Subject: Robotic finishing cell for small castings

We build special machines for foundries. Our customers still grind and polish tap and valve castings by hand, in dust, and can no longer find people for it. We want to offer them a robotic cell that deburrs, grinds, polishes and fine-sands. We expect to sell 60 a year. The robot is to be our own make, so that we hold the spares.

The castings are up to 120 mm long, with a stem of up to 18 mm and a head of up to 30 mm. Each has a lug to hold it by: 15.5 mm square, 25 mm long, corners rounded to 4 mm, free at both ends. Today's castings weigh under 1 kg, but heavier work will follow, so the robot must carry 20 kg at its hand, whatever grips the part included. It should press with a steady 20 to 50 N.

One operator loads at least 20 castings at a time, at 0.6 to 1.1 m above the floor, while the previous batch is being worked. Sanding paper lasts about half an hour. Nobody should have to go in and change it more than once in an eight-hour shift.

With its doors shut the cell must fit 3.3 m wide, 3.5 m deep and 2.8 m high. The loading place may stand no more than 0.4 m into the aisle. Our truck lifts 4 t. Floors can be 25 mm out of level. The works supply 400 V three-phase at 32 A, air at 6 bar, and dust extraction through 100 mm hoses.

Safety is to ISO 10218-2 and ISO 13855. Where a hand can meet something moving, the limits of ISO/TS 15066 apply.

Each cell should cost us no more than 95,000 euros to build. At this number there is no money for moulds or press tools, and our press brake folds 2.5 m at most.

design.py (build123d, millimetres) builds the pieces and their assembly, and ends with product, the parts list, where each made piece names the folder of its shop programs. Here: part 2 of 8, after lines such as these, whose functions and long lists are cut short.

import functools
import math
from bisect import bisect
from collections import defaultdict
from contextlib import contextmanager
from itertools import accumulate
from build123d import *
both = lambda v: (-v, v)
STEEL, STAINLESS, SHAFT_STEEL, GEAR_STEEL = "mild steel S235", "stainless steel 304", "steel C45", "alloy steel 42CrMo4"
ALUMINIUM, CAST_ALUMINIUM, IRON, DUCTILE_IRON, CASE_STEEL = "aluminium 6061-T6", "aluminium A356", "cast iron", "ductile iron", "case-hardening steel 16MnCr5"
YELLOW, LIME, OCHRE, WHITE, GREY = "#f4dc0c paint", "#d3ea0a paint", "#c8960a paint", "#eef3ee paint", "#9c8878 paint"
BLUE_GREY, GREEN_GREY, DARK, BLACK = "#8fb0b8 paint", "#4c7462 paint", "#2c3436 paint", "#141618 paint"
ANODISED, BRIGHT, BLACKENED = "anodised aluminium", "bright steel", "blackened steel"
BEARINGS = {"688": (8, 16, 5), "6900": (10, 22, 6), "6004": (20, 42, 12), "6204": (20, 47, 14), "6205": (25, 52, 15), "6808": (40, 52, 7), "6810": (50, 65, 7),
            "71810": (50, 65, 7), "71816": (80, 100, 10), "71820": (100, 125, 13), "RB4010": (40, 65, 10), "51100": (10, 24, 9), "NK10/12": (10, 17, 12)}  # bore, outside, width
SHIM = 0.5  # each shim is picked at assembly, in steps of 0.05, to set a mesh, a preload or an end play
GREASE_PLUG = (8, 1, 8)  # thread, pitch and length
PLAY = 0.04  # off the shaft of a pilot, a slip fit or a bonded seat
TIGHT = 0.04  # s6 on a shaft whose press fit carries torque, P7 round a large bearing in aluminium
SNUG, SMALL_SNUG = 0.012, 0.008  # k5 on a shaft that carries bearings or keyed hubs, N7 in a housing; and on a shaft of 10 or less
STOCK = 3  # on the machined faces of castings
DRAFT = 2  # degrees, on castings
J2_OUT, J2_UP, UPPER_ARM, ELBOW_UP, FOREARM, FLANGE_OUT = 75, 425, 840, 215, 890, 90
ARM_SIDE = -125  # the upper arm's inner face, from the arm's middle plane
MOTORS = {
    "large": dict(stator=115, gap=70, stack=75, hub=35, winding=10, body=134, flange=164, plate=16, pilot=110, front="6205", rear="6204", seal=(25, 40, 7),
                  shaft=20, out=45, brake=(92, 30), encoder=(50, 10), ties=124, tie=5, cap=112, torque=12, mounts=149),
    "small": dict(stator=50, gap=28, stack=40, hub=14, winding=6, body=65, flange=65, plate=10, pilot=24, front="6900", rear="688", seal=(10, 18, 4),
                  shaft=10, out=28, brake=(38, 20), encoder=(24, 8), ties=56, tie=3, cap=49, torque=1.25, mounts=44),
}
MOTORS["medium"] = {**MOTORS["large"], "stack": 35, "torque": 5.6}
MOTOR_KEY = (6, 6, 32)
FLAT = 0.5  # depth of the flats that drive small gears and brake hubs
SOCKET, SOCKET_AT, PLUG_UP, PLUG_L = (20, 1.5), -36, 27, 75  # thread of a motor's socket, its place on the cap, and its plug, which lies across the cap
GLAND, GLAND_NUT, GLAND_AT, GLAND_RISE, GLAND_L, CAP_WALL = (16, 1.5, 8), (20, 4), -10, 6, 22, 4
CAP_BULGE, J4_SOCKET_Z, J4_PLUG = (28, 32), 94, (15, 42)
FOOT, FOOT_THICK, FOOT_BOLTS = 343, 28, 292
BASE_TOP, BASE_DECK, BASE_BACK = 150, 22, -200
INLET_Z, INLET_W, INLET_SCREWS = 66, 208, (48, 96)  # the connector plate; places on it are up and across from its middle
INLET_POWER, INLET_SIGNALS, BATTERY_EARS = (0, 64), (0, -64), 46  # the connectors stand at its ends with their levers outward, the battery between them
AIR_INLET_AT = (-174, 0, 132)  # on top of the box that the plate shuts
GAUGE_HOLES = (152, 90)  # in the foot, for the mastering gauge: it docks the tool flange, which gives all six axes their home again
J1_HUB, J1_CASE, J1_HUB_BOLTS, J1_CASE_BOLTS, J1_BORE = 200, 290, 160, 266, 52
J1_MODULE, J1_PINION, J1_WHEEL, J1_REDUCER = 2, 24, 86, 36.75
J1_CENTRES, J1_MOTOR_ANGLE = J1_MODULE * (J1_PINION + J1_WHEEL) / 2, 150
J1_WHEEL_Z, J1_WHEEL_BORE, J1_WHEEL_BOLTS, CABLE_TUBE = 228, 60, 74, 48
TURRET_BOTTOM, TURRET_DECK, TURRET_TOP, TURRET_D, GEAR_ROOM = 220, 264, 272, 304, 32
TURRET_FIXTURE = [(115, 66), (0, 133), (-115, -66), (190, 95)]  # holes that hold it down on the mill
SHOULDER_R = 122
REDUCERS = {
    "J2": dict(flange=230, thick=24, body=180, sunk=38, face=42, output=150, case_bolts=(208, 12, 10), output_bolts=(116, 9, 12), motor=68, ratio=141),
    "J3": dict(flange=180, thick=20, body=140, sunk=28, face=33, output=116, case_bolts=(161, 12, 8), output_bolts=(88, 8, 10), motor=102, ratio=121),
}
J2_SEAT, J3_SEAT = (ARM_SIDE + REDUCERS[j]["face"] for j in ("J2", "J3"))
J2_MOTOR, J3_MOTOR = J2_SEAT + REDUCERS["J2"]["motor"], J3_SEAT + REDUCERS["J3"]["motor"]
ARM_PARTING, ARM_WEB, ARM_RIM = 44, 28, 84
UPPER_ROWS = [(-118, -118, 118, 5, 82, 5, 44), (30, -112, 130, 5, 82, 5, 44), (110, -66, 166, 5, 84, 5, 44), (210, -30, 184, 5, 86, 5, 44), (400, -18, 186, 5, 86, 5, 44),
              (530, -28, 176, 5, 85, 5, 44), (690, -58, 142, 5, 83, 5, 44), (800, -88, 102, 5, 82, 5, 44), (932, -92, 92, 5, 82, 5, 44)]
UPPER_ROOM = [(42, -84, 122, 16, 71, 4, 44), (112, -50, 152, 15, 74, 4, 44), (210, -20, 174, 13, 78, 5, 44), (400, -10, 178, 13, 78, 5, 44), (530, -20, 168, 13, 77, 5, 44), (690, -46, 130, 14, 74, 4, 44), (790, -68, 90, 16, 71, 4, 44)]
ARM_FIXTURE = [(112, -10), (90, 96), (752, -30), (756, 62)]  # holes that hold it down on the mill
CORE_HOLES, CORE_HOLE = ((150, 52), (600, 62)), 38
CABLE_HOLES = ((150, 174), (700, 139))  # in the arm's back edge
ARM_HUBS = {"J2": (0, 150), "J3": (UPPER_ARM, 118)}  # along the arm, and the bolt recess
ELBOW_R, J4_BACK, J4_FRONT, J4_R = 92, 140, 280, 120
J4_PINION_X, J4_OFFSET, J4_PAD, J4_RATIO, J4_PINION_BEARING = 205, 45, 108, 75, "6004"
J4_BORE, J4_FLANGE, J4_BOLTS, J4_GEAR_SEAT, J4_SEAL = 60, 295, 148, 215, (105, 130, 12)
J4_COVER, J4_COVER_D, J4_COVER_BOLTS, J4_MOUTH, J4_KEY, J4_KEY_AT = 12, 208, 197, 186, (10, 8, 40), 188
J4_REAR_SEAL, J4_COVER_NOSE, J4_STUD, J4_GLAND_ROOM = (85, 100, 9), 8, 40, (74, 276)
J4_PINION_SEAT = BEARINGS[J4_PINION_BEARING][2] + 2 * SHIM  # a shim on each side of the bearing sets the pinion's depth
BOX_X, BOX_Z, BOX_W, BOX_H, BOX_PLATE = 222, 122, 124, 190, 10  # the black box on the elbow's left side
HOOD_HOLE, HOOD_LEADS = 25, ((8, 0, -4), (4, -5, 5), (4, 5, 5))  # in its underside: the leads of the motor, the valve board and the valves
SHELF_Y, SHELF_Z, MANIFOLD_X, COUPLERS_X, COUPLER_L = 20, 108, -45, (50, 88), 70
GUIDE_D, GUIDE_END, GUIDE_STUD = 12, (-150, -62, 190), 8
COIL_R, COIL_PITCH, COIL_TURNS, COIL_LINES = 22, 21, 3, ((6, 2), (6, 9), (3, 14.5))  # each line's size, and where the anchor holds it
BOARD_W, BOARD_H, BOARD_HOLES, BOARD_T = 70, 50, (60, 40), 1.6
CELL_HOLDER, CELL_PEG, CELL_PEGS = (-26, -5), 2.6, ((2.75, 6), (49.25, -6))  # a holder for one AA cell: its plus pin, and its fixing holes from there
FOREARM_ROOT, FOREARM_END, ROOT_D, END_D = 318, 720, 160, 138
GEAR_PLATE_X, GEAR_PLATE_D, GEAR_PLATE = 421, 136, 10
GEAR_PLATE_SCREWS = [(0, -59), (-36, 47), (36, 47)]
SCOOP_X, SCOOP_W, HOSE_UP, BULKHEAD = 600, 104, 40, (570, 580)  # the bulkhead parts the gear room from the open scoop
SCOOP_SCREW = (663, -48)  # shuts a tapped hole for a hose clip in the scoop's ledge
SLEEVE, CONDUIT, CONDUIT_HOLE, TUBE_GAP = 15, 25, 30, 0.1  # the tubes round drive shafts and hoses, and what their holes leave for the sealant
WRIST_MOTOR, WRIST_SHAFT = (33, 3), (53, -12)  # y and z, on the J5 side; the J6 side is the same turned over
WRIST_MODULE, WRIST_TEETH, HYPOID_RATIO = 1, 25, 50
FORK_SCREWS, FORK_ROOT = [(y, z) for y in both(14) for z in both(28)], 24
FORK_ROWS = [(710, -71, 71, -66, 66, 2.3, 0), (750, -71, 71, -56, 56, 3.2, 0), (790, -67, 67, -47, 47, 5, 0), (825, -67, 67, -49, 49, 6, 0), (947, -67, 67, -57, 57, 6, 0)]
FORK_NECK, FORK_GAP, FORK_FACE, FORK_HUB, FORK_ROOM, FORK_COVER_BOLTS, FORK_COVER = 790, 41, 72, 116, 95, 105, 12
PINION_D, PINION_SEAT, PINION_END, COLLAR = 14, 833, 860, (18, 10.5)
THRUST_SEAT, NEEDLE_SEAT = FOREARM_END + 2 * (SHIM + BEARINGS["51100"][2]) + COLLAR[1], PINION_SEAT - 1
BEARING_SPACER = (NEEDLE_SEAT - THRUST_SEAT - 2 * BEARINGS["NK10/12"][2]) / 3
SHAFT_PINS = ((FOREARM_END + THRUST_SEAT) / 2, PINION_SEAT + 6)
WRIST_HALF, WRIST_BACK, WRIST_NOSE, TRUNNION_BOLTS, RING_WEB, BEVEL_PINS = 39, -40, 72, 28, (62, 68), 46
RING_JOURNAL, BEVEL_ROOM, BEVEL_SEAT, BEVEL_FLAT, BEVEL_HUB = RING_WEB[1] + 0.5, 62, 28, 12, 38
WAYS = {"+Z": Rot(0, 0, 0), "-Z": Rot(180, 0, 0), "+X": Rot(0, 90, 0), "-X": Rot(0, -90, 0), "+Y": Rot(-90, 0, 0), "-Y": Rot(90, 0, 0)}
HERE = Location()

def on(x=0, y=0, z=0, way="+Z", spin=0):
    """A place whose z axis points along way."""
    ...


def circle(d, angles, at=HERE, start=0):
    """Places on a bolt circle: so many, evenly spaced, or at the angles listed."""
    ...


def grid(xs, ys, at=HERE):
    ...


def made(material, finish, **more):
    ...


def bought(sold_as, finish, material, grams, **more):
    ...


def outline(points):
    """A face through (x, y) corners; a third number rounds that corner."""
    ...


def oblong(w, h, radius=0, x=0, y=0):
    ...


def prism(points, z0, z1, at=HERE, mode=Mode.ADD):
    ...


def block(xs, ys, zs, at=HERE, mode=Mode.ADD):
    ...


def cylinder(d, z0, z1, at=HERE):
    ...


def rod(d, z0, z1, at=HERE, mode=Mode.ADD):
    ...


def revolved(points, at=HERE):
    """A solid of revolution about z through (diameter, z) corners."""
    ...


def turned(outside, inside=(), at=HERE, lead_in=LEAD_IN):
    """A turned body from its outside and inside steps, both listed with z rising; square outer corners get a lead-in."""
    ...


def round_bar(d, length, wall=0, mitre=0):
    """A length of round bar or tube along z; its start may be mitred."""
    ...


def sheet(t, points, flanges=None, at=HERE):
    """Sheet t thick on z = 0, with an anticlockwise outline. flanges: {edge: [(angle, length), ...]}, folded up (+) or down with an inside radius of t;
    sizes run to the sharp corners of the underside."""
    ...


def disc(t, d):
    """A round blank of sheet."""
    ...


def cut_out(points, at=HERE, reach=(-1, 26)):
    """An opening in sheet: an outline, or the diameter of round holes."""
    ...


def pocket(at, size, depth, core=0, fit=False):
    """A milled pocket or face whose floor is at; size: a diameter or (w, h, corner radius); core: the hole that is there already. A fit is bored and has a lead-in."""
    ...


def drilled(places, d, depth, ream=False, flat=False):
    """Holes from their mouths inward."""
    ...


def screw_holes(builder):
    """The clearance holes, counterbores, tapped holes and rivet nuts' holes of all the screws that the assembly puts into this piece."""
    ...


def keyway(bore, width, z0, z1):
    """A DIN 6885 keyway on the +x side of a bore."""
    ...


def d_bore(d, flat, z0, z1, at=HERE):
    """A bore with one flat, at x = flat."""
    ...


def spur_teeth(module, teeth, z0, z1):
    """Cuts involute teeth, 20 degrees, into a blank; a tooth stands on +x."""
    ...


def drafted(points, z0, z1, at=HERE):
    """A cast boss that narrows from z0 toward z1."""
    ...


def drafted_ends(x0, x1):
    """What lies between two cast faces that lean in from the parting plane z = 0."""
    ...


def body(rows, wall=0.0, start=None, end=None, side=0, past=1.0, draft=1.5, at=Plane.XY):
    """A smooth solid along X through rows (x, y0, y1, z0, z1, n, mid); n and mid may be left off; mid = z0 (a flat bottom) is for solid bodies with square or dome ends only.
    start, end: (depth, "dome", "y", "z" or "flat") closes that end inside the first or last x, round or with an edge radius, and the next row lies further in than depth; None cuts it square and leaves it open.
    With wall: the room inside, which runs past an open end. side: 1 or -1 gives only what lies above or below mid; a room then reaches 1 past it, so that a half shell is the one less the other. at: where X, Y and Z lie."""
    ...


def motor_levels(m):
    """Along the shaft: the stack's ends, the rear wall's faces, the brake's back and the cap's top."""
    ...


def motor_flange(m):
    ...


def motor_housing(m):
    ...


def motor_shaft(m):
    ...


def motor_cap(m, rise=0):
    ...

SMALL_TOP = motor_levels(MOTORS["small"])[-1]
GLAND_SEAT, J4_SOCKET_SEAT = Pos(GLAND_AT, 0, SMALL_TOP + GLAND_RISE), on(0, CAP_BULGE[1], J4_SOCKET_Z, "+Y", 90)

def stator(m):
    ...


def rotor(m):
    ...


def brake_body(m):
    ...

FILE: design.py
def brake_disc(m):
    back, bore = motor_levels(m)[3], BEARINGS[m["rear"]][0]
    with BuildPart() as part:
        turned([(1.5 * bore, back + 1, back + 3.2), (0.66 * m["brake"][0], back + 3.2, back + 7.8), (1.5 * bore, back + 7.8, back + 14)])
        d_bore(bore, bore / 2 - FLAT, back + 1, back + 14)
    return part.part


def encoder_reader(m):
    foot, (d, height) = motor_levels(m)[4], m["encoder"]
    with BuildPart() as part:
        turned([(m["brake"][0], foot, foot + 2), (d, foot + 2, foot + height)], [(d - 4, foot, foot + height - 1.5), (0, foot + height - 1.5), (0, foot + height)])
        screw_holes(part)
    return part.part


def encoder_ring(m):
    foot, (d, height) = motor_levels(m)[4], m["encoder"]
    with BuildPart() as part:
        turned([(d - 5, foot + 1, foot + height - 2)], [(BEARINGS[m["rear"]][0], foot + 1, foot + height - 2)])
    return part.part


@made(ALUMINIUM, BLACK)
def make_large_motor_flange():
    return motor_flange(MOTORS["large"])


@made(ALUMINIUM, "#b4201c paint")
def make_large_motor_cap():
    with BuildPart() as part:
        motor_cap(MOTORS["large"])
        screw_holes(part)
    return part.part


@bought("spring-applied motor brake 14 N m, 24 V 0.8 A, 92 x 30", BLACKENED, "steel", 1150)
def make_large_brake():
    return brake_body(MOTORS["large"])


@bought("spring-applied motor brake 14 N m, 24 V 0.8 A, 92 x 30", BRIGHT, "steel", 110)
def make_large_brake_disc():
    return brake_disc(MOTORS["large"])


@bought("absolute encoder kit 50, 20 bit, multi-turn with battery back-up, 5 V, hub with set screw", "green plastic", "PBT", 60)
def make_large_encoder():
    return encoder_reader(MOTORS["large"])


@bought("absolute encoder kit 50, 20 bit, multi-turn with battery back-up, 5 V, hub with set screw", BRIGHT, "steel", 25)
def make_large_encoder_ring():
    return encoder_ring(MOTORS["large"])


@made(ALUMINIUM, BLACK)
def make_small_motor_flange():
    return motor_flange(MOTORS["small"])


@made("PA12", "#b4201c plastic")
def make_small_motor_cap():
    with BuildPart() as part:
        motor_cap(MOTORS["small"], GLAND_RISE)
        drilled(GLAND_SEAT, GLAND[0] + 0.4, CAP_WALL)
        screw_holes(part)
    return part.part


@made("PA12", "#b4201c plastic")
def make_j4_motor_cap():
    (wide, out), m = CAP_BULGE, MOTORS["small"]
    back = motor_levels(m)[3]
    with BuildPart() as part:
        motor_cap(m)
        add(Pos(0, 0, back + 2) * Solid.extrude(outline(oblong(wide, out, 2, 0, out / 2)), (0, 0, SMALL_TOP - back - 2)) - cylinder(m["cap"] - 4, back, SMALL_TOP - CAP_WALL))
        block(both(wide / 2 - 2), (0, out - CAP_WALL), (back + 5, SMALL_TOP - CAP_WALL), mode=Mode.SUBTRACT)
        drilled(J4_SOCKET_SEAT, GLAND[0] + 0.4, CAP_WALL)
        screw_holes(part)
    return part.part


@bought("spring-applied motor brake 1.5 N m, 24 V 0.3 A, 38 x 20", BLACKENED, "steel", 135)
def make_small_brake():
    return brake_body(MOTORS["small"])


@bought("spring-applied motor brake 1.5 N m, 24 V 0.3 A, 38 x 20", BRIGHT, "steel", 14)
def make_small_brake_disc():
    return brake_disc(MOTORS["small"])


@bought("absolute encoder kit 24, 17 bit, multi-turn with battery back-up, 5 V, hub with set screw", "green plastic", "PBT", 14)
def make_small_encoder():
    return encoder_reader(MOTORS["small"])


@bought("absolute encoder kit 24, 17 bit, multi-turn with battery back-up, 5 V, hub with set screw", BRIGHT, "steel", 6)
def make_small_encoder_ring():
    return encoder_ring(MOTORS["small"])


@made(ALUMINIUM, BLACK)
def make_large_motor_housing():
    return motor_housing(MOTORS["large"])


@made(SHAFT_STEEL, BRIGHT)
def make_large_motor_shaft():
    return motor_shaft(MOTORS["large"])


@bought("frameless servo motor 115 x 75, 12 N m, wound for 4500 rpm at 230 V, 15 A", "copper", "electrical steel", 4100)
def make_large_stator():
    return stator(MOTORS["large"])


@bought("frameless servo motor 115 x 75, 12 N m, wound for 4500 rpm at 230 V, 15 A", "nickel", "steel", 1550)
def make_large_rotor():
    return rotor(MOTORS["large"])


@made(ALUMINIUM, BLACK)
def make_medium_motor_housing():
    return motor_housing(MOTORS["medium"])


@made(SHAFT_STEEL, BRIGHT)
def make_medium_motor_shaft():
    return motor_shaft(MOTORS["medium"])


@bought("frameless servo motor 115 x 35, 5.6 N m, wound for 4500 rpm at 230 V, 7 A", "copper", "electrical steel", 2200)
def make_medium_stator():
    return stator(MOTORS["medium"])


@bought("frameless servo motor 115 x 35, 5.6 N m, wound for 4500 rpm at 230 V, 7 A", "nickel", "steel", 720)
def make_medium_rotor():
    return rotor(MOTORS["medium"])


@made(ALUMINIUM, BLACK)
def make_small_motor_housing():
    return motor_housing(MOTORS["small"])


@made(SHAFT_STEEL, BRIGHT)
def make_small_motor_shaft():
    return motor_shaft(MOTORS["small"])


@bought("frameless servo motor 50 x 40, 1.25 N m, 0.4 kW, 230 V 2.6 A", "copper", "electrical steel", 440)
def make_small_stator():
    return stator(MOTORS["small"])


@bought("frameless servo motor 50 x 40, 1.25 N m, 0.4 kW, 230 V 2.6 A", "nickel", "steel", 125)
def make_small_rotor():
    return rotor(MOTORS["small"])


@bought("angled hybrid motor socket M23, swivelling, 4 power poles of 30 A and 8 signal poles, keyed, with its plug", "nickel", "zinc", 190,
        threads=[{"male": True, "d": SOCKET[0], "pitch": SOCKET[1], "from": [0, 0, 0], "to": [0, 0, -6]}])
def make_motor_socket():
    with BuildPart() as part:
        turned([(SOCKET[0], -6, 0), (27, 0, 5), (25, 5, PLUG_UP + 12)], [(16, -6, 10), (0, 10), (0, PLUG_UP + 12)])
        turned([(22, 0, 18), (26, 18, 40), (23, 40, PLUG_L - 10), (18, PLUG_L)], at=on(z=PLUG_UP, way="+X"))
    return part.part


GLAND_STUB = [{"male": True, "d": GLAND[0], "pitch": GLAND[1], "from": [0, 0, 0], "to": [0, 0, -GLAND[2]]}]


def hexagon(across, height):
    with BuildSketch() as sketch:
        RegularPolygon(across / 2, 6, major_radius=False)
    return Solid.extrude(sketch.sketch.face(), (0, 0, height))


@bought("cable gland M16 x 1.5, for 5 to 10 mm, IP68, with its O-ring", "nickel", "brass", 22, threads=GLAND_STUB)
def make_cable_gland():
    with BuildPart() as part:
        turned([(GLAND[0], -GLAND[2], 0), (19, 0, GLAND_L - 4), (14, GLAND_L)])
        add([Pos(0, 0, z) * hexagon(GLAND_NUT[0], high) for z, high in ((0, 4), (9, 8))])
        rod(8.2, -GLAND[2], GLAND_L, mode=Mode.SUBTRACT)
    return part.part


@bought("gland lock nut M16 x 1.5", "nickel", "brass", 5, threads=[{"male": False, "d": GLAND[0], "pitch": GLAND[1], "from": [0, 0, 0], "to": [0, 0, GLAND_NUT[1]]}])
def make_gland_nut():
    with BuildPart() as part:
        add(hexagon(*GLAND_NUT))
        rod(GLAND[0], 0, GLAND_NUT[1], mode=Mode.SUBTRACT)
    return part.part


@bought("angled hybrid motor socket M17, swivelling, 4 power poles of 10 A and 8 signal poles, keyed, IP67, with its plug", "nickel", "zinc", 90, threads=GLAND_STUB)
def make_small_socket():
    up, length = J4_PLUG
    with BuildPart() as part:
        turned([(GLAND[0], -GLAND[2], 0), (22, 0, 4), (19, 4, up + 11)], [(12, -GLAND[2], 4), (0, 4), (0, up + 11)])
        turned([(17, 0, 12), (20, 12, length - 8), (14, length)], at=on(z=up, way="+X"))
    return part.part


def heavy_connector():
    """Size 10B: 43 wide, and 57 over the lever, which is lifted from +y."""
    with BuildPart() as part:
        prism(oblong(93, 43, 4), 0, 6)
        prism(oblong(64, 34, 3), -12, 0)
        prism(oblong(70, 43, 5), 4, 80)
        rod(34, 80, 100)  # the gland
        for x in both(36):
            prism([(-12, -6, 4), (-12, 8), (-30, 35.5, 3), (-44, 35.5, 3), (-44, -6, 4)][::-1], x - 1, x + 1, WAYS["+X"])
        block(both(36), (31.5, 35.5), (32, 42))
        rod(6, -39, 39, [on(z=z, way="+X") for z in (18, 37)])  # the lever's pivots and the hood's pegs
        screw_holes(part)
    return part.part


@bought("heavy-duty connector, size 10B, three modules of 3 x 40 A and 4 x 10 A, and earth, keyed, with hood, lever and gland", "light grey paint", "aluminium", 420)
def make_base_connector():
    return heavy_connector()


@bought("heavy-duty connector, size 10B, three modules of 25 x 4 A, and screen, keyed, with hood, lever and gland", "light grey paint", "aluminium", 400)
def make_signal_connector():
    return heavy_connector()


@bought("in-line hybrid coupling M17, 4 power poles of 10 A and 8 signal poles, keyed, with its foot", "nickel", "zinc", 110)
def make_lead_coupler():
    with BuildPart() as part:
        turned([(16, -COUPLER_L / 2), (20, 8 - COUPLER_L / 2, -8), (23, -8, 8), (20, 8, COUPLER_L / 2 - 8), (16, COUPLER_L / 2)], at=on(z=20, way="+Y"))
        block(both(7), both(20), (0, 13))
        screw_holes(part)
    return part.part


@bought("push-in bulkhead fitting M12 x 1 for 6 mm hose", "nickel", "brass", 14, threads=[{"male": True, "d": 12, "pitch": 1, "from": [0, 0, 0], "to": [0, 0, -6]}])
def make_bulkhead_fitting():
    with BuildPart() as part:
        turned([(12, -6, 0), (16, 0, 5), (12, 5, 9)], [(7, -6, 9)])
    return part.part


@bought("screw plug DIN 906 M8 x 1, hexagon socket, with sealant", "zinc steel", "steel", 2,
        threads=[{"male": True, "d": GREASE_PLUG[0], "pitch": GREASE_PLUG[1], "from": [0, 0, 0], "to": [0, 0, -GREASE_PLUG[2]]}])
def make_grease_plug():
    d, _, length = GREASE_PLUG
    with BuildPart() as part:
        turned([(d, -length, 0)])
        with BuildSketch():
            RegularPolygon(2, 6, major_radius=False)
        extrude(amount=-4, mode=Mode.SUBTRACT)
    return part.part


# ---------------------------------------------------------------- J1

@functools.cache
def base_casting():
    """The base's outside and its core."""
    outside = drafted(oblong(FOOT, FOOT, 36), -STOCK, FOOT_THICK) + drafted(312, 0, BASE_TOP + STOCK) + drafted(oblong(120, INLET_W + 20, 14, BASE_BACK + 53), -STOCK, 134)
    core = revolved([(0, -30), (272, -30), (272, 0), (262, BASE_TOP - BASE_DECK - 10), (244, BASE_TOP - BASE_DECK - STOCK), (0, BASE_TOP - BASE_DECK - STOCK)])
    return outside, core + drafted(oblong(100, INLET_W - 28, 10, BASE_BACK + 68), -30, 112)


@made(IRON, DARK)
def make_arm_base():
    outside, core = base_casting()
    with BuildPart() as part:
        add(outside - core)
        pocket(on(0, 0, 0, "-Z"), (FOOT + 90, FOOT + 20, 26), STOCK)
        pocket(on(0, 0, BASE_TOP - BASE_DECK, "-Z"), J1_HUB_BOLTS + 30, STOCK)
        pocket(on(0, 0, BASE_TOP), 312, STOCK)
        pocket(on(0, 0, BASE_TOP - 4), J1_HUB, 4, fit=True)
        pocket(on(0, 0, BASE_TOP - BASE_DECK - 0.5), 70, BASE_DECK - 3.5)
        for place in grid(both(FOOT_BOLTS / 2), both(FOOT_BOLTS / 2), on(z=FOOT_THICK - STOCK)):
            pocket(place, 34, STOCK)
        pocket(on(BASE_BACK, 0, INLET_Z + 8, "-X"), (132, INLET_W + 30, 12), 8)
        pocket(on(BASE_BACK + 23, 0, INLET_Z, "-X"), (92, INLET_W - 44, 10), 23)
        pocket(Pos(AIR_INLET_AT), 24, STOCK)
        drilled(grid([GAUGE_HOLES[0]], both(GAUGE_HOLES[1]), Pos(0, 0, FOOT_THICK)), 10, FOOT_THICK, ream=True)
        screw_holes(part)
        drilled(Pos(AIR_INLET_AT), 9, 22)
    return part.part


@made(ALUMINIUM, ANODISED)
def make_connector_plate():
    with BuildPart() as part:
        sheet(6, oblong(112, INLET_W, 8))
        for plug in (INLET_POWER, INLET_SIGNALS):
            cut_out(oblong(65, 35, 3, *plug))
        cut_out(8)  # the battery's lead
        screw_holes(part)
    return part.part


@made("PA12", "black plastic")
def make_battery_cover():
    with BuildPart() as part:
        prism(oblong(BOARD_W + 8, BOARD_H + 7, 4), 0, 34)
        prism(oblong(2 * BATTERY_EARS + 12, 14, 6), 0, 6)
        prism(oblong(BOARD_W + 3, BOARD_H + 2, 1.5), 0, 31.5, mode=Mode.SUBTRACT)
        screw_holes(part)
    return part.part


J1_UNIT = "hollow cycloidal reducer 120C, 36.75 to 1, 1180 N m, with its angular-contact pair and lip seal"


@bought(J1_UNIT, BRIGHT, "alloy steel", 11500)
def make_j1_reducer_hub():
    with BuildPart() as part:
        turned([(J1_HUB - PLAY, BASE_TOP - 4, 184), (J1_HUB + 24, 184, 200), (J1_HUB - 10, 200, TURRET_BOTTOM + 2)], [(J1_BORE, BASE_TOP - 4, 172), (100.2, 172, 186.1), (90.2, 186.1, TURRET_BOTTOM + 2)])
        screw_holes(part)
    return part.part


@bought(J1_UNIT, BLACKENED, "alloy steel", 12500)
def make_j1_reducer_case():
    with BuildPart() as part:
        turned([(J1_CASE - 44, BASE_TOP + 4, 190), (J1_CASE, 190, TURRET_BOTTOM), (J1_HUB + 4 - PLAY, TURRET_BOTTOM, TURRET_BOTTOM + 4)],
               [(J1_HUB + 0.2, BASE_TOP + 4, 183.9), (J1_HUB + 24.2, 183.9, 200.1), (J1_HUB - 9.8, 200.1, TURRET_BOTTOM + 4)])
        screw_holes(part)
    return part.part


@bought(J1_UNIT, BRIGHT, "alloy steel", 1600)
def make_j1_reducer_input():
    with BuildPart() as part:
        turned([(100, 172.1, 186), (90, 186, J1_WHEEL_Z), (J1_WHEEL_BORE - PLAY, J1_WHEEL_Z, J1_WHEEL_Z + 3)], [(J1_BORE, 172.1, J1_WHEEL_Z + 3)])
        screw_holes(part)
    return part.part


@made(CASE_STEEL, BRIGHT)
def make_j1_wheel():
    with BuildPart() as part:
        turned([(J1_MODULE * (J1_WHEEL + 2), 0, 20)], [(J1_WHEEL_BORE, 0, 10), (140, 10, 20)])
        spur_teeth(J1_MODULE, J1_WHEEL, 0, 20)
        screw_holes(part)
    return part.part


@made(CASE_STEEL, BRIGHT)
def make_j1_pinion():
    bore = MOTORS["large"]["shaft"]
    with BuildPart() as part:
        turned([(J1_MODULE * (J1_PINION + 2), 0, 22), (36, 22, 38)], [(bore, 0, 38)])
        spur_teeth(J1_MODULE, J1_PINION, 0, 22)
        keyway(bore, MOTOR_KEY[0], 0, 38)
        screw_holes(part)
    return part.part


@made(SHAFT_STEEL, BLACKENED)
def make_cable_tube():
    with BuildPart() as part:
        turned([(CABLE_TUBE - PLAY, -96, -3), (CABLE_TUBE + 6, -3, 0), (CABLE_TUBE - PLAY, 0, 22)], [(CABLE_TUBE - 6, -96, 22)])
    return part.part


J1_MOTOR_AT = Rot(0, 0, J1_MOTOR_ANGLE) * Pos(J1_CENTRES, 0, TURRET_TOP)
J1_GREASE = on(10, 84, TURRET_DECK)
J2_GREASE = [Pos(J2_OUT, J2_MOTOR - 14, J2_UP) * Rot(0, angle, 0) * Pos(0, 0, SHOULDER_R + 0.5) for angle in (0, 90)]  # where grease goes in and comes out


@functools.cache
def turret_casting():
    """The turret's outside, and the cores of its gear room and of its shoulder."""
    low, rise = TURRET_BOTTOM - STOCK, J2_UP - TURRET_BOTTOM - 20
    foot = drafted(TURRET_D, low, TURRET_DECK) + drafted(176, low - TURRET_TOP, STOCK, J1_MOTOR_AT)
    foot += drafted([(-58, -96, 12), (210, -96, 12), (210, 120, 50), (-58, 120, 12)], low, TURRET_DECK - 16)
    foot -= drafted(oblong(300, 80, 10, 0, ARM_SIDE - 35), TURRET_TOP + 10, low - 1)  # the upper arm swings past here
    with BuildSketch(Plane.XZ.offset(-J2_MOTOR - 14)) as upright:
        with Locations((J2_OUT, J2_UP)):
            Circle(SHOULDER_R)
            Trapezoid(2 * SHOULDER_R + 2 * rise * math.tan(math.radians(DRAFT)), rise, 90 - DRAFT, align=(Align.CENTER, Align.MAX))
    top = J2_UP + SHOULDER_R
    wedge = on(way="+X") * Solid.extrude(outline([(-low, J2_SEAT - 10), (-top - 1, J2_SEAT - STOCK), (-top - 1, J2_MOTOR + STOCK), (-low, J2_MOTOR + 10)]), (0, 0, 400))
    motor_room = drafted(216, top + 10 - TURRET_TOP, TURRET_DECK - 4 - TURRET_TOP, J1_MOTOR_AT)
    seat = on(J2_OUT, J2_SEAT, J2_UP, "-Y")
    recess = seat * Pos(0, 0, -42) * Solid.extrude(outline([(-100, -60), (-100, TURRET_DECK + 3 - J2_UP, 12), (100, TURRET_DECK + 3 - J2_UP, 12), (100, -60)]), (0, 0, 60))
    shoulder = cylinder(REDUCERS["J2"]["body"] - 8, -44, 18, seat) + (recess - cylinder(2 * SHOULDER_R - 4, -44, 20, seat))
    return foot + ((extrude(upright.sketch, J2_MOTOR - J2_SEAT + 28) & Pos(-100, 0, 0) * wedge) - motor_room), shoulder + drafted(J1_HUB - 4, low - 1, low + GEAR_ROOM)


@made(IRON, YELLOW)
def make_turret():
    (outside, cores), reducer, large = turret_casting(), REDUCERS["J2"], MOTORS["large"]
    with BuildPart() as part:
        add(outside - cores)
        pocket(on(10, 15, TURRET_BOTTOM, "-Z"), (410, 290, 26), STOCK)
        pocket(on(0, 0, TURRET_BOTTOM + GEAR_ROOM, "-Z"), J1_HUB + 4, GEAR_ROOM, fit=True)
        pocket(J1_MOTOR_AT * on(0, 0, TURRET_BOTTOM + GEAR_ROOM - TURRET_TOP, "-Z"), 60, GEAR_ROOM)
        pocket(on(0, 0, TURRET_TOP + 12, "-Z"), CABLE_TUBE, TURRET_TOP + 12 - TURRET_BOTTOM - GEAR_ROOM, fit=True)
        pocket(J1_MOTOR_AT, large["flange"] + 2, STOCK)
        pocket(J1_MOTOR_AT * Pos(0, 0, -4), large["pilot"], 4, fit=True)
        pocket(J1_MOTOR_AT * Pos(0, 0, -21), 60, 17)
        seat = on(J2_OUT, J2_SEAT, J2_UP, "-Y")
        pocket(seat, 2 * SHOULDER_R + 6, 10, core=reducer["body"] - 10)
        pocket(seat * Pos(0, 0, -reducer["sunk"] - 2), reducer["body"], reducer["sunk"] + 2, core=reducer["body"] - 10, fit=True)
        face = on(J2_OUT, J2_MOTOR, J2_UP, "+Y")
        pocket(face * Pos(0, -1), (260, 262, 12), 10)
        pocket(face * Pos(0, 0, reducer["sunk"] + 1 - reducer["motor"]), large["pilot"], reducer["motor"] - reducer["sunk"] - 1, fit=True)
        drilled([on(x, y, TURRET_BOTTOM, "-Z") for x, y in TURRET_FIXTURE], 9, TURRET_TOP + 4 - TURRET_BOTTOM)
        screw_holes(part)
        drilled(J2_GREASE, 6, SHOULDER_R + 2 - large["pilot"] / 2)
    return part.part


# ---------------------------------------------------------------- J2 and J3

def reducer_case(r):
    with BuildPart() as part:
        turned([(r["body"] - PLAY, -r["sunk"], 0), (r["flange"], 0, r["thick"]), (r["body"], r["thick"], r["face"] - 5)],
               [(r["output"] - 19.8, -r["sunk"], -10.1), (r["output"] + 10.2, -10.1, 10.1), (r["output"] + 0.2, 10.1, r["face"] - 5)])
        screw_holes(part)
    return part.part


def reducer_output(r):
    with BuildPart() as part:
        turned([(r["output"] - 20, -r["sunk"], -10), (r["output"] + 10, -10, 10), (r["output"] - PLAY, 10, r["face"] + 3)], [(36.2, -r["sunk"], r["face"] - 10), (0, r["face"] - 10), (0, r["face"] + 3)])
        screw_holes(part)
    return part.part


def reducer_input(r):
    start, m = 6 - r["motor"], MOTORS["large"]
    with BuildPart() as part:
        turned([(36, start, 10), (22, 10, r["face"] - 10.1)], [(m["shaft"], start, start + m["out"] - 4), (0, start + m["out"] - 4), (0, r["face"] - 10.1)])
        keyway(m["shaft"], MOTOR_KEY[0], start, start + m["out"] - 4)
    return part.part


@bought("cycloidal reducer 140N, 141 to 1, 1450 N m, with its angular-contact pair and lip seal", BLACKENED, "alloy steel", 7600)
def make_j2_reducer_case():
    return reducer_case(REDUCERS["J2"])


@bought("cycloidal reducer 140N, 141 to 1, 1450 N m, with its angular-contact pair and lip seal", BRIGHT, "alloy steel", 7200)
def make_j2_reducer_output():
    return reducer_output(REDUCERS["J2"])


@bought("cycloidal reducer 140N, 141 to 1, 1450 N m, with its angular-contact pair and lip seal", BRIGHT, "alloy steel", 650)
def make_j2_reducer_input():
    return reducer_input(REDUCERS["J2"])


@bought("cycloidal reducer 60N, 121 to 1, 600 N m, with its angular-contact pair and lip seal", BLACKENED, "alloy steel", 3500)
def make_j3_reducer_case():
    return reducer_case(REDUCERS["J3"])


@bought("cycloidal reducer 60N, 121 to 1, 600 N m, with its angular-contact pair and lip seal", BRIGHT, "alloy steel", 3300)
def make_j3_reducer_output():
    return reducer_output(REDUCERS["J3"])


@bought("cycloidal reducer 60N, 121 to 1, 600 N m, with its angular-contact pair and lip seal", BRIGHT, "alloy steel", 780)
def make_j3_reducer_input():
    return reducer_input(REDUCERS["J3"])

@functools.cache
def upper_arm_casting():
    outside = body(UPPER_ROWS, start=(118, "z"), end=(92, "z"))
    for x, recess in ARM_HUBS.values():
        hub = Pos(x, 0)
        outside += [drafted(recess + 34, ARM_PARTING - 10, -STOCK, hub), drafted(recess + 34, ARM_PARTING + 10, ARM_RIM + STOCK, hub)]
        outside -= drafted(recess, ARM_RIM + STOCK + 1, ARM_PARTING + 1, hub)
    core = body(UPPER_ROOM, start=(20, "dome"), end=(20, "dome")) - [cylinder(recess + 26, 0, ARM_RIM, Pos(x, 0)) for x, recess in ARM_HUBS.values()]
    return outside, core + [drafted(CORE_HOLE + 3, 30, -25, Pos(x, y)) for x, y in CORE_HOLES] + [cylinder(CORE_HOLE, y - 70, y + 40, on(x, 0, ARM_PARTING, "+Y")) for x, y in CABLE_HOLES]


@made(DUCTILE_IRON, YELLOW)
def make_upper_arm():
    outside, core = upper_arm_casting()
    with BuildPart() as part:
        add(outside - core)
        for joint, (x, recess) in ARM_HUBS.items():
            pocket(on(x, 0, 0, "-Z"), recess + 40, STOCK)
            pocket(on(x, 0, 4, "-Z"), REDUCERS[joint]["output"], 4, fit=True)
            pocket(on(x, 0, ARM_RIM), recess + 40, STOCK, core=recess - 10)
            pocket(on(x, 0, ARM_WEB), recess - 6, ARM_PARTING + 1 - ARM_WEB)
        for x, y in CORE_HOLES:
            pocket(on(x, y, 8, "-Z"), CORE_HOLE + 16, 8, core=CORE_HOLE - 2)
            pocket(on(x, y, 24, "-Z"), CORE_HOLE + 6, 16, core=CORE_HOLE - 2)
        drilled([Pos(x, y, ARM_RIM + 4) for x, y in ARM_FIXTURE], 9, ARM_RIM + 8)
        screw_holes(part)
    return part.part


@bought(f"ribbed rubber blanking plug for a {CORE_HOLE + 6} mm hole", "black rubber", "rubber NBR", 9)
def make_core_plug():
    hole = CORE_HOLE + 6
    with BuildPart() as part:
        turned([(hole - 1, -6), (hole + 1.2, -4), (hole, -3.5), (hole + 1.2, -2), (hole, -1.5, 0), (hole + 6, 0, 2), (CORE_HOLE, 4)], [(hole - 7, -6, 1), (0, 1), (0, 4)])
    return part.part


@bought("rubber blanking plug for a 9 mm hole", "#f4dc0c plastic", "rubber NBR", 1)
def make_fixture_plug():
    with BuildPart() as part:
        turned([(8.4, -8), (9.8, -6, 0)], lead_in=0)
    return part.part


def hub_cover(joint):
    with BuildPart() as part:
        disc(2, ARM_HUBS[joint][1] + 30)
        screw_holes(part)
    return part.part


@made(STEEL, YELLOW)
def make_shoulder_cover():
    return hub_cover("J2")


@made(STEEL, YELLOW)
def make_elbow_cover():
    return hub_cover("J3")


SHOULDER_HOOD = [(0, -122, 92, -124, 92, (2.6, 6), 0), (24, -122, 92, -126, 94, (2.6, 6), 0), (70, -126, 92, -138, 104, (2.6, 6), 0), (150, -128, 94, -138, 122, (2.9, 6), 0),
                 (215, -126, 112, -100, 136, (3.4, 4.2), 0), (345, -116, 122, -84, 134, (4, 3.2), 0)]
HOOD_WALL, HOOD_BOSS, HOOD_NOTCH = 5, 20, ((-1, 130), (20, 118), (-150, -90))  # the notch is the cables' way


@functools.cache
def shoulder_hood_casting():
    """The hood's outside and its room; x runs along the motor's shaft, y toward the arm's back."""
    (_, front, back, *_), length, radius = SHOULDER_HOOD[0], SHOULDER_HOOD[-1][0], MOTORS["large"]["flange"] / 2
    outside, room = (body(SHOULDER_HOOD, wall, end=(48, "flat")) & drafted_ends(-20, length - wall - 0.5) for wall in (0, HOOD_WALL))
    bosses = [cylinder(HOOD_BOSS, radius + 0.2, abs(y) + 2, on(8, 0, 0, way)) for y, way in ((front, "-Y"), (back, "+Y"))]  # they reach the motor's flange
    return outside, room - bosses


@made(CAST_ALUMINIUM, YELLOW)
def make_shoulder_hood():
    outside, room = shoulder_hood_casting()
    with BuildPart() as part:
        add(outside - room)
        block(*HOOD_NOTCH, mode=Mode.SUBTRACT)
        screw_holes(part)
    return part.part


@made("PA12", YELLOW)
def make_elbow_hood():
    bore, high = MOTORS["large"]["flange"] / 2 + 0.3, motor_levels(MOTORS["medium"])[-1] + PLUG_UP + 15
    with BuildPart() as part:
        with BuildSketch(Plane.XZ):
            add(outline([(bore, 0), (bore + 3, 0), (bore + 3, 20), (80, high + 3, 35), (0, high + 3), (0, high), (77, high, 32), (bore, 20)]))
        revolve(axis=Axis.Z)
        block((-12, 12), (70, 90), (-1, 60), Rot(0, 0, 135), Mode.SUBTRACT)  # the cable's way
        screw_holes(part)
    return part.part


# ---------------------------------------------------------------- elbow and J4

J4_AXIS = on(0, 0, ELBOW_UP, "+X")
J4_MOTOR_AT = on(J4_PINION_X, J4_PAD, ELBOW_UP - J4_OFFSET, "+Y")
BOX_AT = on(BOX_X, J4_PAD, BOX_Z, "+Y")
HOOD_INLET = on(0, BOX_H / 2 + 0.3, 38, "+Y")
NECK_ROWS = [(20, -80, 80, -52, 6, 3, 0), (110, -76, 72, -52, 36, 3, 0), (200, -72, 66, -58, 58, 3, 0), (262, -58, 48, -64, 64, 2.5, 0)]
NECK_AT = Plane((0, 0, 0), x_dir=(1, 0, 0.78), z_dir=(0, 1, 0))
J3_GREASE = [on(x, -30, z, way) for x, z, way in ((-ELBOW_R - 2.2, 0, "-X"), (0, -ELBOW_R - 2.2, "-Z"))]
J4_GREASE = [Pos(182, 0, ELBOW_UP) * Rot(angle, 0, 0) * Pos(0, 0, J4_R) for angle in (0, 90)]


@functools.cache
def elbow_casting():
    gears = revolved([(0, J4_BACK - 10), (2 * J4_R - 6, J4_BACK - 10), (2 * J4_R, 165), (2 * J4_R, 200), (2 * J4_R - 12, 228), (2 * J4_R - 36, 256), (168, J4_FRONT + 10), (0, J4_FRONT + 10)], J4_AXIS)
    barrel = [drafted(2 * ELBOW_R + 6, 0, -J3_SEAT + STOCK, on(way="-Y")), drafted(2 * ELBOW_R + 6, 0, J3_MOTOR + STOCK, on(way="+Y"))]
    pad = drafted(oblong(96, 104, 20), -J4_PAD, STOCK, J4_MOTOR_AT * Pos(2, 10))
    behind = lambda y: on(y=y, way="-Y") * outline(oblong(400, 300, 2, J4_BACK - 205 + abs(y) / 45, ELBOW_R + 150 - abs(y) / 45)).outer_wire()
    outside = ((gears & Pos(0, 0, ELBOW_UP) * Rot(90, 0, 0) * drafted_ends(0, J4_FRONT + 5)) + barrel + body(NECK_ROWS, at=NECK_AT) + pad) - Solid.make_loft([behind(y) for y in (-130, 0, 130)], ruled=True)
    hollow = drafted([(98, 0, 6), (196, 84, 6), (54, 84, 6), (86, 48, 20)], 70, 9, on(way="-Y"))  # leaves a web and two ribs of the neck
    core = revolved([(0, J4_BACK - 20), (J4_MOUTH - 8, J4_BACK - 20), (J4_MOUTH - 8, 162), (200, 170), (200, 208), (180, 226), (116, 240), (116, J4_FRONT + 20), (0, J4_FRONT + 20)], J4_AXIS)
    return outside - [hollow, hollow.mirror(Plane.XZ)], core + revolved([(0, -35), (102, -35), (102, 0), (118, 12), (118, 60), (132, 68), (132, 130), (0, 130)], on(way="-Y"))


@made(CAST_ALUMINIUM, YELLOW)
def make_elbow_casing():
    (outside, core), reducer = elbow_casting(), REDUCERS["J3"]
    with BuildPart() as part:
        add(outside - core)
        seat = on(0, J3_SEAT, 0, "-Y")
        pocket(seat, 2 * ELBOW_R + 8, STOCK, core=126)
        pocket(seat * Pos(0, 0, -reducer["sunk"] - 2), reducer["body"], reducer["sunk"] + 2, core=100, fit=True)
        pocket(on(0, J3_MOTOR, 0, "+Y"), 2 * ELBOW_R + 8, 30, core=100)
        pocket(on(0, J3_MOTOR - 6, 0, "+Y"), MOTORS["large"]["pilot"], 6, core=100, fit=True)
        pocket(BOX_AT, (BOX_W + 16, BOX_H + 50, 12), 14)
        pocket(J4_MOTOR_AT * Pos(0, 0, -J4_PINION_SEAT), BEARINGS[J4_PINION_BEARING][1] - SNUG, J4_PINION_SEAT, fit=True)
        pocket(J4_MOTOR_AT * Pos(0, 0, -42), 32, 42 - J4_PINION_SEAT)
        pocket(J4_AXIS * on(z=J4_BACK, way="-Z"), J4_COVER_D + 1, 7, core=J4_MOUTH - 12)
        pocket(J4_AXIS * on(z=J4_BACK + 26, way="-Z"), J4_MOUTH, 26, core=J4_MOUTH - 12, fit=True)
        pocket(J4_AXIS * Pos(0, 0, J4_FRONT), 190, 7, core=112)
        pocket(J4_AXIS * Pos(0, 0, J4_FRONT - 14), J4_SEAL[1], 14, core=112, fit=True)
        pocket(J4_AXIS * Pos(0, 0, J4_FRONT - 30), BEARINGS["71820"][1] - TIGHT, 16, core=112, fit=True)
        screw_holes(part)
        drilled(J3_GREASE, 6, 38)
        drilled(J4_GREASE, 6, 23)
    return part.part


@made(SHAFT_STEEL, BLACKENED)
def make_j4_tube():
    start, shoulder, (room, room_from) = J4_BACK - 9.8, J4_GEAR_SEAT + SHIM, J4_GLAND_ROOM
    with BuildPart() as part:
        turned([(80 + SNUG, start, shoulder), (100 + SNUG, shoulder, J4_FRONT - 17), (J4_SEAL[0], J4_FRONT - 17, J4_FLANGE), (ROOT_D + 2, J4_FLANGE, FOREARM_ROOT), (GEAR_PLATE_D - 2 * PLAY, FOREARM_ROOT, FOREARM_ROOT + 4)],
               [(J4_BORE, start, room_from - 12), (room, room_from, J4_FLANGE + 9), (126, J4_FLANGE + 9, FOREARM_ROOT + 4)])
        pocket(on(35, 0, J4_KEY_AT, "+X"), (J4_KEY[2], J4_KEY[0], J4_KEY[0] / 2), 5.2)
        screw_holes(part)
    return part.part


@made(ALUMINIUM, YELLOW)
def make_j4_cover():
    back, nose = J4_BACK - J4_COVER, J4_BACK - J4_COVER - J4_COVER_NOSE
    with BuildPart() as part:
        turned([(108, nose, back), (J4_COVER_D, back, J4_BACK), (J4_MOUTH - 3 * PLAY, J4_BACK, J4_BACK + 6)], [(BEARINGS["71816"][1] - TIGHT, nose, J4_BACK), (93, J4_BACK, J4_BACK + 6)])
        screw_holes(part)
    return part.part


@made(SHAFT_STEEL, BLACKENED)
def make_j4_retainer():
    with BuildPart() as part:
        turned([(J4_REAR_SEAL[0], J4_BACK - 18, J4_BACK - 10)], [(J4_BORE - 6, J4_BACK - 18, J4_BACK - 10)])
        screw_holes(part)
    return part.part


J4_SET = f"hypoid reducer gear set, {J4_RATIO} to 1, ring 180, offset {J4_OFFSET}"


@bought(J4_SET, BRIGHT, "case-hardened steel", 2900)
def make_j4_ring_gear():
    face = J4_PINION_X - 10.3
    with BuildPart() as part:
        turned([(86, J4_BACK + SHIM, 160), (98, 160, face - 15), (180, face - 15, face), (140, face), (140, face - 6), (98, face - 6, J4_GEAR_SEAT)], [(80, J4_BACK + SHIM, J4_GEAR_SEAT)])
        keyway(80, J4_KEY[0], 164, J4_GEAR_SEAT)
    return part.part


@bought(J4_SET, BRIGHT, "case-hardened steel", 110)
def make_j4_pinion():
    groove = -BOX_PLATE - SHIM
    shoulder = groove - BEARINGS[J4_PINION_BEARING][2]
    with BuildPart() as part:
        turned([(16, -64), (20, -58, -26), (24, -26, shoulder), (20 + SNUG, shoulder, groove), (19, groove, groove + 1.3), (20, groove + 1.3, -7)])
        d_bore(10 + PLAY, 5 - FLAT + PLAY / 2, -29, -12)
        rod(10 + PLAY, -12, -7, mode=Mode.SUBTRACT)
    return part.part


@bought("shaft circlip DIN 471 20 x 1.2, groove 19 x 1.3", BLACKENED, "spring steel", 1.3, flexible=True)
def make_circlip():
    with BuildPart() as part:
        rod(23.2, 0, 1.2, Pos(0, 0.5))
        block(both(5.8), (-12.2, -7), (0, 1.2))
        rod(19, 0, 1.2, mode=Mode.SUBTRACT)
        block(both(1.8), (-14, 0), (0, 1.2), mode=Mode.SUBTRACT)
        rod(2, 0, 1.2, grid(both(3.8), [-10.6]), Mode.SUBTRACT)  # for the pliers
    return part.part


@made(ALUMINIUM, BLACK)
def make_j4_motor_plate():
    with BuildPart() as part:
        sheet(BOX_PLATE, oblong(BOX_W, BOX_H, 26))
        pinion = BOX_AT.inverse() * J4_MOTOR_AT
        pocket(pinion * Pos(0, 0, -0.5), MOTORS["small"]["pilot"], BOX_PLATE + 0.5, fit=True)
        pocket(pinion * on(z=4, way="-Z"), 32, 4, core=MOTORS["small"]["pilot"])  # clears the circlip; its rim keeps the pinion's bearing in
        screw_holes(part)
    return part.part


def octagon(w, h, cut):
    return [(-w / 2 + cut, -h / 2, 8), (w / 2 - cut, -h / 2, 8), (w / 2, -h / 2 + cut, 8), (w / 2, h / 2 - cut, 8), (w / 2 - cut, h / 2, 8), (-w / 2 + cut, h / 2, 8), (-w / 2, h / 2 - cut, 8), (-w / 2, -h / 2 + cut, 8)]


@made("PA12", "black plastic")
def make_j4_hood():
    def shell(wall):
        rings = [(0, BOX_W + 6.6, BOX_H + 6.6, 14, 0), (75, BOX_W + 6.6, BOX_H + 6.6, 14, 0), (128, BOX_W - 14, BOX_H - 70, 14, -30)]
        return Solid.make_loft([Pos(-4 * (z > 100), y, z - wall * (z > 100) - wall * (z == 0)) * outline(octagon(w - 2 * wall, h - 2 * wall, cut)).outer_wire() for z, w, h, cut, y in rings], ruled=True)

    with BuildPart() as part:
        add(shell(0) - shell(3))
        rod(HOOD_HOLE, -1, 4, HOOD_INLET, Mode.SUBTRACT)  # passes the motor's plug
        screw_holes(part)
    return part.part


@bought(f"split cable grommet for a {HOOD_HOLE} mm hole, for one cable of 8 and two of 4, 3 mm panel, IP54", "black rubber", "rubber NBR", 6)
def make_split_grommet():
    with BuildPart() as part:
        turned([(HOOD_HOLE, -2), (HOOD_HOLE + 2, 0), (HOOD_HOLE, 0, 3), (HOOD_HOLE + 5, 3, 5)])
        for d, x, y in HOOD_LEADS:
            rod(d, -2, 5, Pos(x, y), Mode.SUBTRACT)
    return part.part


@made(STEEL, "#8c9c94 paint")
def make_valve_shelf():
    with BuildPart() as part:
        sheet(3, [(-250, -50, 10), (0, -50), (0, 50), (-250, 50, 10)], {1: [(90, 52)]})
        cut_out(12, on(0, J4_COVER_BOLTS / 4 - SHELF_Y, ELBOW_UP - J4_COVER_BOLTS / 2 * math.cos(math.radians(30)) - SHELF_Z, "-X"), reach=(-1, 4))  # clears a screw of the J4 cover
        screw_holes(part)
    return part.part


@made(ALUMINIUM, ANODISED)
def make_hose_guide():
    with BuildPart() as part:
        round_bar(GUIDE_D, J4_BACK - J4_COVER - GUIDE_END[0])
        screw_holes(part)
    return part.part


@made("PA12", "black plastic")
def make_hose_anchor():
    """Holds the spiral's fixed end; each line is pressed in through a slit."""
    with BuildPart() as part:
        rod(GUIDE_D + 6, -4, 18, ALONG)
        block((-4, 18), (0, 8), (0, COIL_R + 5))
        rod(GUIDE_D + 0.4, 0, 18, ALONG, Mode.SUBTRACT)
        for d, x in COIL_LINES:
            rod(d, 0, 8, on(x, 0, COIL_R, "+Y"), Mode.SUBTRACT)
            block((x - 0.35 * d, x + 0.35 * d), (0, 8), (COIL_R, COIL_R + 5), mode=Mode.SUBTRACT)
        screw_holes(part)
    return part.part


@bought("valve manifold, four 5/2 solenoid valves 24 V 1 W, with check valves", "#8c9c94 paint", "aluminium", 900)
def make_valve_manifold():
    with BuildPart() as part:
        block(both(70), both(42), (0, 26))
        for x in (-42, -14, 14, 42):
            block((x - 12, x + 12), both(40), (26, 70))
            rod(12, 70, 80, grid([x], both(18)))
        screw_holes(part)
    return part.part


def bare_board():
    with BuildPart() as part:
        prism(oblong(BOARD_W, BOARD_H), 0, BOARD_T)
        screw_holes(part)
    return part.part


@made("FR4", "green")
def make_valve_board():
    return bare_board()


@made("FR4", "green")
def make_battery_board():
    with BuildPart() as part:
        add(bare_board())
        rod(CELL_PEG, 0, BOARD_T, [Pos(*CELL_HOLDER) * Pos(*spot) for spot in CELL_PEGS], Mode.SUBTRACT)
    return part.part


@bought("spacer sleeve 6 x 3.4 x 6", "white plastic", "PA6", 0.2)
def make_board_spacer():
    with BuildPart() as part:
        turned([(6, 0, 6)], [(3.4, 0, 6)], lead_in=0)
    return part.part


# ---------------------------------------------------------------- forearm and wrist

ALONG = on(way="+X")
SIDES = (HERE, Rot(180, 0, 0))  # the J5 side and the J6 side
FOREARM_GREASE = on(GEAR_PLATE_X + 24, 0, -78, "-Z")


@functools.cache
def forearm_casting():
    near, far = BULKHEAD
    outside = revolved([(0, FOREARM_ROOT - 10), (ROOT_D, FOREARM_ROOT - 10), (ROOT_D, 380), (END_D, FOREARM_END + 10), (0, FOREARM_END + 10)], ALONG) & drafted_ends(FOREARM_ROOT - 5, FOREARM_END + 5)
    core = revolved([(0, FOREARM_ROOT - 60), (130, FOREARM_ROOT - 60), (130, GEAR_PLATE_X + 4), (141, GEAR_PLATE_X + 12), (141, 456), (131, near - 10), (118, near), (0, near)], ALONG)
    core -= [Solid.make_box(24, 20, 24, Plane((GEAR_PLATE_X + 4, -10, 52))).rotate(Axis.X, math.degrees(math.atan2(-y, z))) for y, z in GEAR_PLATE_SCREWS]
    core += revolved([(0, far), (116, far), (128, far + 10), (122, 690), (112, FOREARM_END - 18), (0, FOREARM_END - 18)], ALONG)
    core -= Pos(*SCOOP_SCREW, 23) * Solid.extrude(outline(oblong(16, 30, 7, 0, -7)), (0, 0, 33))
    core += [cylinder(CONDUIT_HOLE, near - 10, far + 20, Pos(0, 0, HOSE_UP) * ALONG),
             Pos(0, 0, HOSE_UP + 2) * Solid.extrude(outline([(SCOOP_X, -SCOOP_W / 2, 50), (FOREARM_END + 40, -SCOOP_W / 2), (FOREARM_END + 40, SCOOP_W / 2), (SCOOP_X, SCOOP_W / 2, 50)]), (0, 0, 70))]
    return outside, core


@made(CAST_ALUMINIUM, YELLOW)
def make_forearm():
    outside, core = forearm_casting()
    with BuildPart() as part:
        add(outside - core)
        pocket(on(FOREARM_ROOT, way="-X"), ROOT_D + 6, 7, core=126)
        pocket(on(GEAR_PLATE_X + GEAR_PLATE, way="-X"), GEAR_PLATE_D, GEAR_PLATE_X + GEAR_PLATE - FOREARM_ROOT, core=100, fit=True)
        pocket(on(FOREARM_END, way="+X"), END_D + 6, 7)
        pocket(on(FOREARM_END - 4, way="+X"), 22, 4, fit=True)
        drilled([side * on(FOREARM_END, *WRIST_SHAFT, "+X") for side in SIDES], SLEEVE + TUBE_GAP, FOREARM_END - BULKHEAD[0] + 15)
        screw_holes(part)
    return part.part


@made(ALUMINIUM, ANODISED)
def make_gear_plate():
    with BuildPart() as part:
        turned([(GEAR_PLATE_D - 2 * PLAY, 0, GEAR_PLATE)], at=ALONG)
        for side in SIDES:
            pocket(side * on(-0.5, *WRIST_MOTOR, "+X"), MOTORS["small"]["pilot"], GEAR_PLATE + 0.5, fit=True)
            pocket(side * on(GEAR_PLATE - 6, *WRIST_SHAFT, "+X"), BEARINGS["6900"][1] - SNUG, 6, fit=True)
            drilled(side * on(GEAR_PLATE - 6, *WRIST_SHAFT, "+X"), 18, 4)
        pocket(on(-0.5, 0, HOSE_UP, "+X"), CONDUIT + TUBE_GAP, GEAR_PLATE + 0.5)
        screw_holes(part)
    return part.part


@made(ALUMINIUM, ANODISED)
def make_hose_conduit():
    """Takes the gripper's hoses through the gear room, which stays shut."""
    with BuildPart() as part:
        round_bar(CONDUIT, BULKHEAD[1] + 6 - GEAR_PLATE_X, 2)
    return part.part


@made(ALUMINIUM, BLACK)
def make_shaft_sleeve():
    """Keeps the grit of the open scoop off a drive shaft."""
    with BuildPart() as part:
        round_bar(SLEEVE, FOREARM_END - BULKHEAD[0] + 4, 1.5)
    return part.part


@made(GEAR_STEEL, BRIGHT)
def make_wrist_gear():
    with BuildPart() as part:
        turned([(19, 0, 8), (WRIST_MODULE * (WRIST_TEETH + 2), 8, 16)], [(8.5, 0, 16)])
        d_bore(10 - SNUG, 5 - FLAT, 0, 16)
        spur_teeth(WRIST_MODULE, WRIST_TEETH, 8, 16)
        screw_holes(part)
    return part.part


DRIVE_SHAFT = (GEAR_PLATE_X + 4, PINION_SEAT + 12)


@made("hardened shaft steel", BLACKENED)
def make_drive_shaft():
    length = DRIVE_SHAFT[1] - DRIVE_SHAFT[0]
    with BuildPart() as part:
        round_bar(10, length)
        pocket(on(5 - FLAT, 0, 10, "+X"), (29, 16, 3.5), FLAT)
        pocket(on(5 - FLAT, 0, length - 2, "+X"), (20, 16, 3.5), FLAT)
        drilled([on(5, 0, x - DRIVE_SHAFT[0], "+X") for x in SHAFT_PINS], 3, 10)
    return part.part


@made(GEAR_STEEL, BLACKENED)
def make_thrust_collar():
    """Runs between two thrust bearings, which take the pinion's thrust each way."""
    (d, length), pin = COLLAR, SHAFT_PINS[0]
    with BuildPart() as part:
        turned([(d, pin - length / 2, pin + length / 2)], [(10 + PLAY, pin - length / 2, pin + length / 2)])
        drilled(on(d / 2, 0, pin, "+X"), 3, d)
    return part.part


THRUST_UNIT = "axial deep-groove ball bearing, bore 10, outside 24, 9 high, C 9.9 kN"  # its balls are left out


def thrust_washer(bore):
    _, outside, width = BEARINGS["51100"]
    with BuildPart() as part:
        turned([(outside, 0, width / 2 - 0.05)], [(bore, 0, width / 2 - 0.05)])
    return part.part


@bought(THRUST_UNIT, BRIGHT, "bearing steel", 10)
def make_shaft_washer():
    return thrust_washer(BEARINGS["51100"][0])


@bought(THRUST_UNIT, BRIGHT, "bearing steel", 9)
def make_housing_washer():
    return thrust_washer(BEARINGS["51100"][0] + 1)


@bought("needle roller bearing NK10/12, 10 x 17 x 12, without inner ring", BRIGHT, "bearing steel", 10)
def make_needle_bearing():
    bore, outside, width = BEARINGS["NK10/12"]
    with BuildPart() as part:
        turned([(outside, 0, width)], [(bore + PLAY, 0, width)])
    return part.part


@made(ALUMINIUM, ANODISED)
def make_bearing_spacer():
    with BuildPart() as part:
        turned([(BEARINGS["NK10/12"][1] - 0.1, 0, BEARING_SPACER)], [(13, 0, BEARING_SPACER)])
    return part.part


WRIST_SET = f"hypoid reducer gear set, {HYPOID_RATIO} to 1, ring 92, offset 12"


RING_DOWELS = (30, 210)  # angles on the ring gears' bolt circle


@bought(WRIST_SET, BRIGHT, "case-hardened steel", 25)
def make_hypoid_pinion():
    with BuildPart() as part:
        turned([(12.5, PINION_SEAT, PINION_SEAT + 1), (PINION_D, PINION_SEAT + 1, PINION_END - 4), (PINION_D - 3, PINION_END)])
        d_bore(10 - SNUG, 5 - FLAT, PINION_SEAT, DRIVE_SHAFT[1])
        drilled(on(PINION_D / 2, 0, SHAFT_PINS[1], "+X"), 3, PINION_D)
    return part.part


@bought(WRIST_SET, BRIGHT, "case-hardened steel", 330)
def make_hypoid_ring():
    face, bore, end = WRIST_SHAFT[0] + PINION_D / 2 + 0.3, BEARINGS["71810"][0], RING_JOURNAL + BEARINGS["71810"][2]
    with BuildPart() as part:
        turned([(92, face, RING_WEB[1]), (bore + 4, RING_WEB[1], RING_JOURNAL), (bore + SNUG, RING_JOURNAL, end)], [(64, face, RING_WEB[0]), (14, *RING_WEB), (40, RING_WEB[1], end)])
        drilled(circle(TRUNNION_BOLTS, RING_DOWELS, Pos(0, 0, RING_WEB[1])), 4, RING_WEB[1] - RING_WEB[0])
        screw_holes(part)
    return part.part


@functools.cache
def fork_casting():
    hubs = revolved([(0, -80), (FORK_HUB - 8, -80), (FORK_HUB, -62), (FORK_HUB, 62), (FORK_HUB - 8, 80), (0, 80)], on(way="+Y")) & Rot(0, 0, 90) * drafted_ends(*both(FORK_FACE + 4))
    root = revolved([(0, FOREARM_END - 10), (END_D - 4, FOREARM_END - 10), (END_D + 1, FOREARM_END + 8), (END_D - 30, FOREARM_END + 20), (0, FOREARM_END + 21)], ALONG)
    outside = (body(FORK_ROWS, end=(57, "y")) + [Pos(FOREARM, 0) * hubs, root]) & drafted_ends(FOREARM_END - 5, FOREARM + 90)
    half = [(FOREARM_END + FORK_ROOT + 3.5, FORK_GAP - 5, 10), (FORK_NECK, FORK_GAP - 5), (FORK_NECK + 8, FORK_GAP), (FOREARM + 90, FORK_GAP)]
    gap = half + [(x, -y, *radius) for x, y, *radius in half[::-1]]
    wide = [(p[0] - 2.4, p[1] * 1.06, *p[2:]) for p in gap]
    return outside - Solid.make_loft([Pos(0, 0, z) * outline(points).outer_wire() for z, points in ((-70, wide), (0, gap), (70, wide))], ruled=True), None


@made(CAST_ALUMINIUM, DARK)
def make_fork():
    with BuildPart() as part:
        add(fork_casting()[0])
        pocket(on(FOREARM_END, way="-X"), END_D + 12, 7)
        pocket(on(FOREARM_END + 6, way="-X"), 22, 6, fit=True)
        for side in SIDES:
            hub = side * on(FOREARM, 0, 0, "+Y")
            pocket(hub * Pos(0, 0, FORK_FACE), FORK_HUB + 4, 6)
            pocket(hub * Pos(0, 0, FORK_GAP + 10), FORK_ROOM, FORK_FACE - FORK_GAP - 10, fit=True)
            pocket(hub * Pos(0, 0, FORK_GAP + 3 - SHIM), BEARINGS["6808"][1] - SNUG, 7 + SHIM, fit=True)
            pocket(hub * Pos(0, 0, FORK_GAP - 0.5), 47, 3.5 - SHIM)
            mouth = side * on(FOREARM_END, *WRIST_SHAFT, "-X")
            drilled(mouth, PINION_D + 1, PINION_END + 1 - FOREARM_END, flat=True)
            pocket(mouth * Pos(0, 0, FOREARM_END - THRUST_SEAT), BEARINGS["51100"][1] + 0.5, THRUST_SEAT - FOREARM_END)
            pocket(mouth * Pos(0, 0, FOREARM_END - NEEDLE_SEAT), BEARINGS["NK10/12"][1], NEEDLE_SEAT - THRUST_SEAT, core=PINION_D + 1, fit=True)
        screw_holes(part)
    return part.part


@made(SHAFT_STEEL, BLACKENED)
def make_fork_pilot():
    with BuildPart() as part:
        turned([(22 - PLAY, 0, 9.6)], [(12, 0, 9.6)])
    return part.part


@made(ALUMINIUM, DARK)
def make_fork_cover():
    """Carries the bearing that holds a ring gear in mesh. It slides over the outer ring, and comes off again for the shim to be changed."""
    _, seat, width = BEARINGS["71810"]
    floor, top = RING_JOURNAL + width + SHIM, FORK_FACE + FORK_COVER
    with BuildPart() as part:
        turned([(FORK_ROOM - PLAY, RING_JOURNAL, FORK_FACE), (FORK_HUB - 3, FORK_FACE, FORK_FACE + 4), (92, FORK_FACE + 4), (82, top)],
               [(seat + PLAY / 2, RING_JOURNAL, floor), (58, floor, floor + 1), (0, floor + 1), (0, top)])
        screw_holes(part)
    return part.part
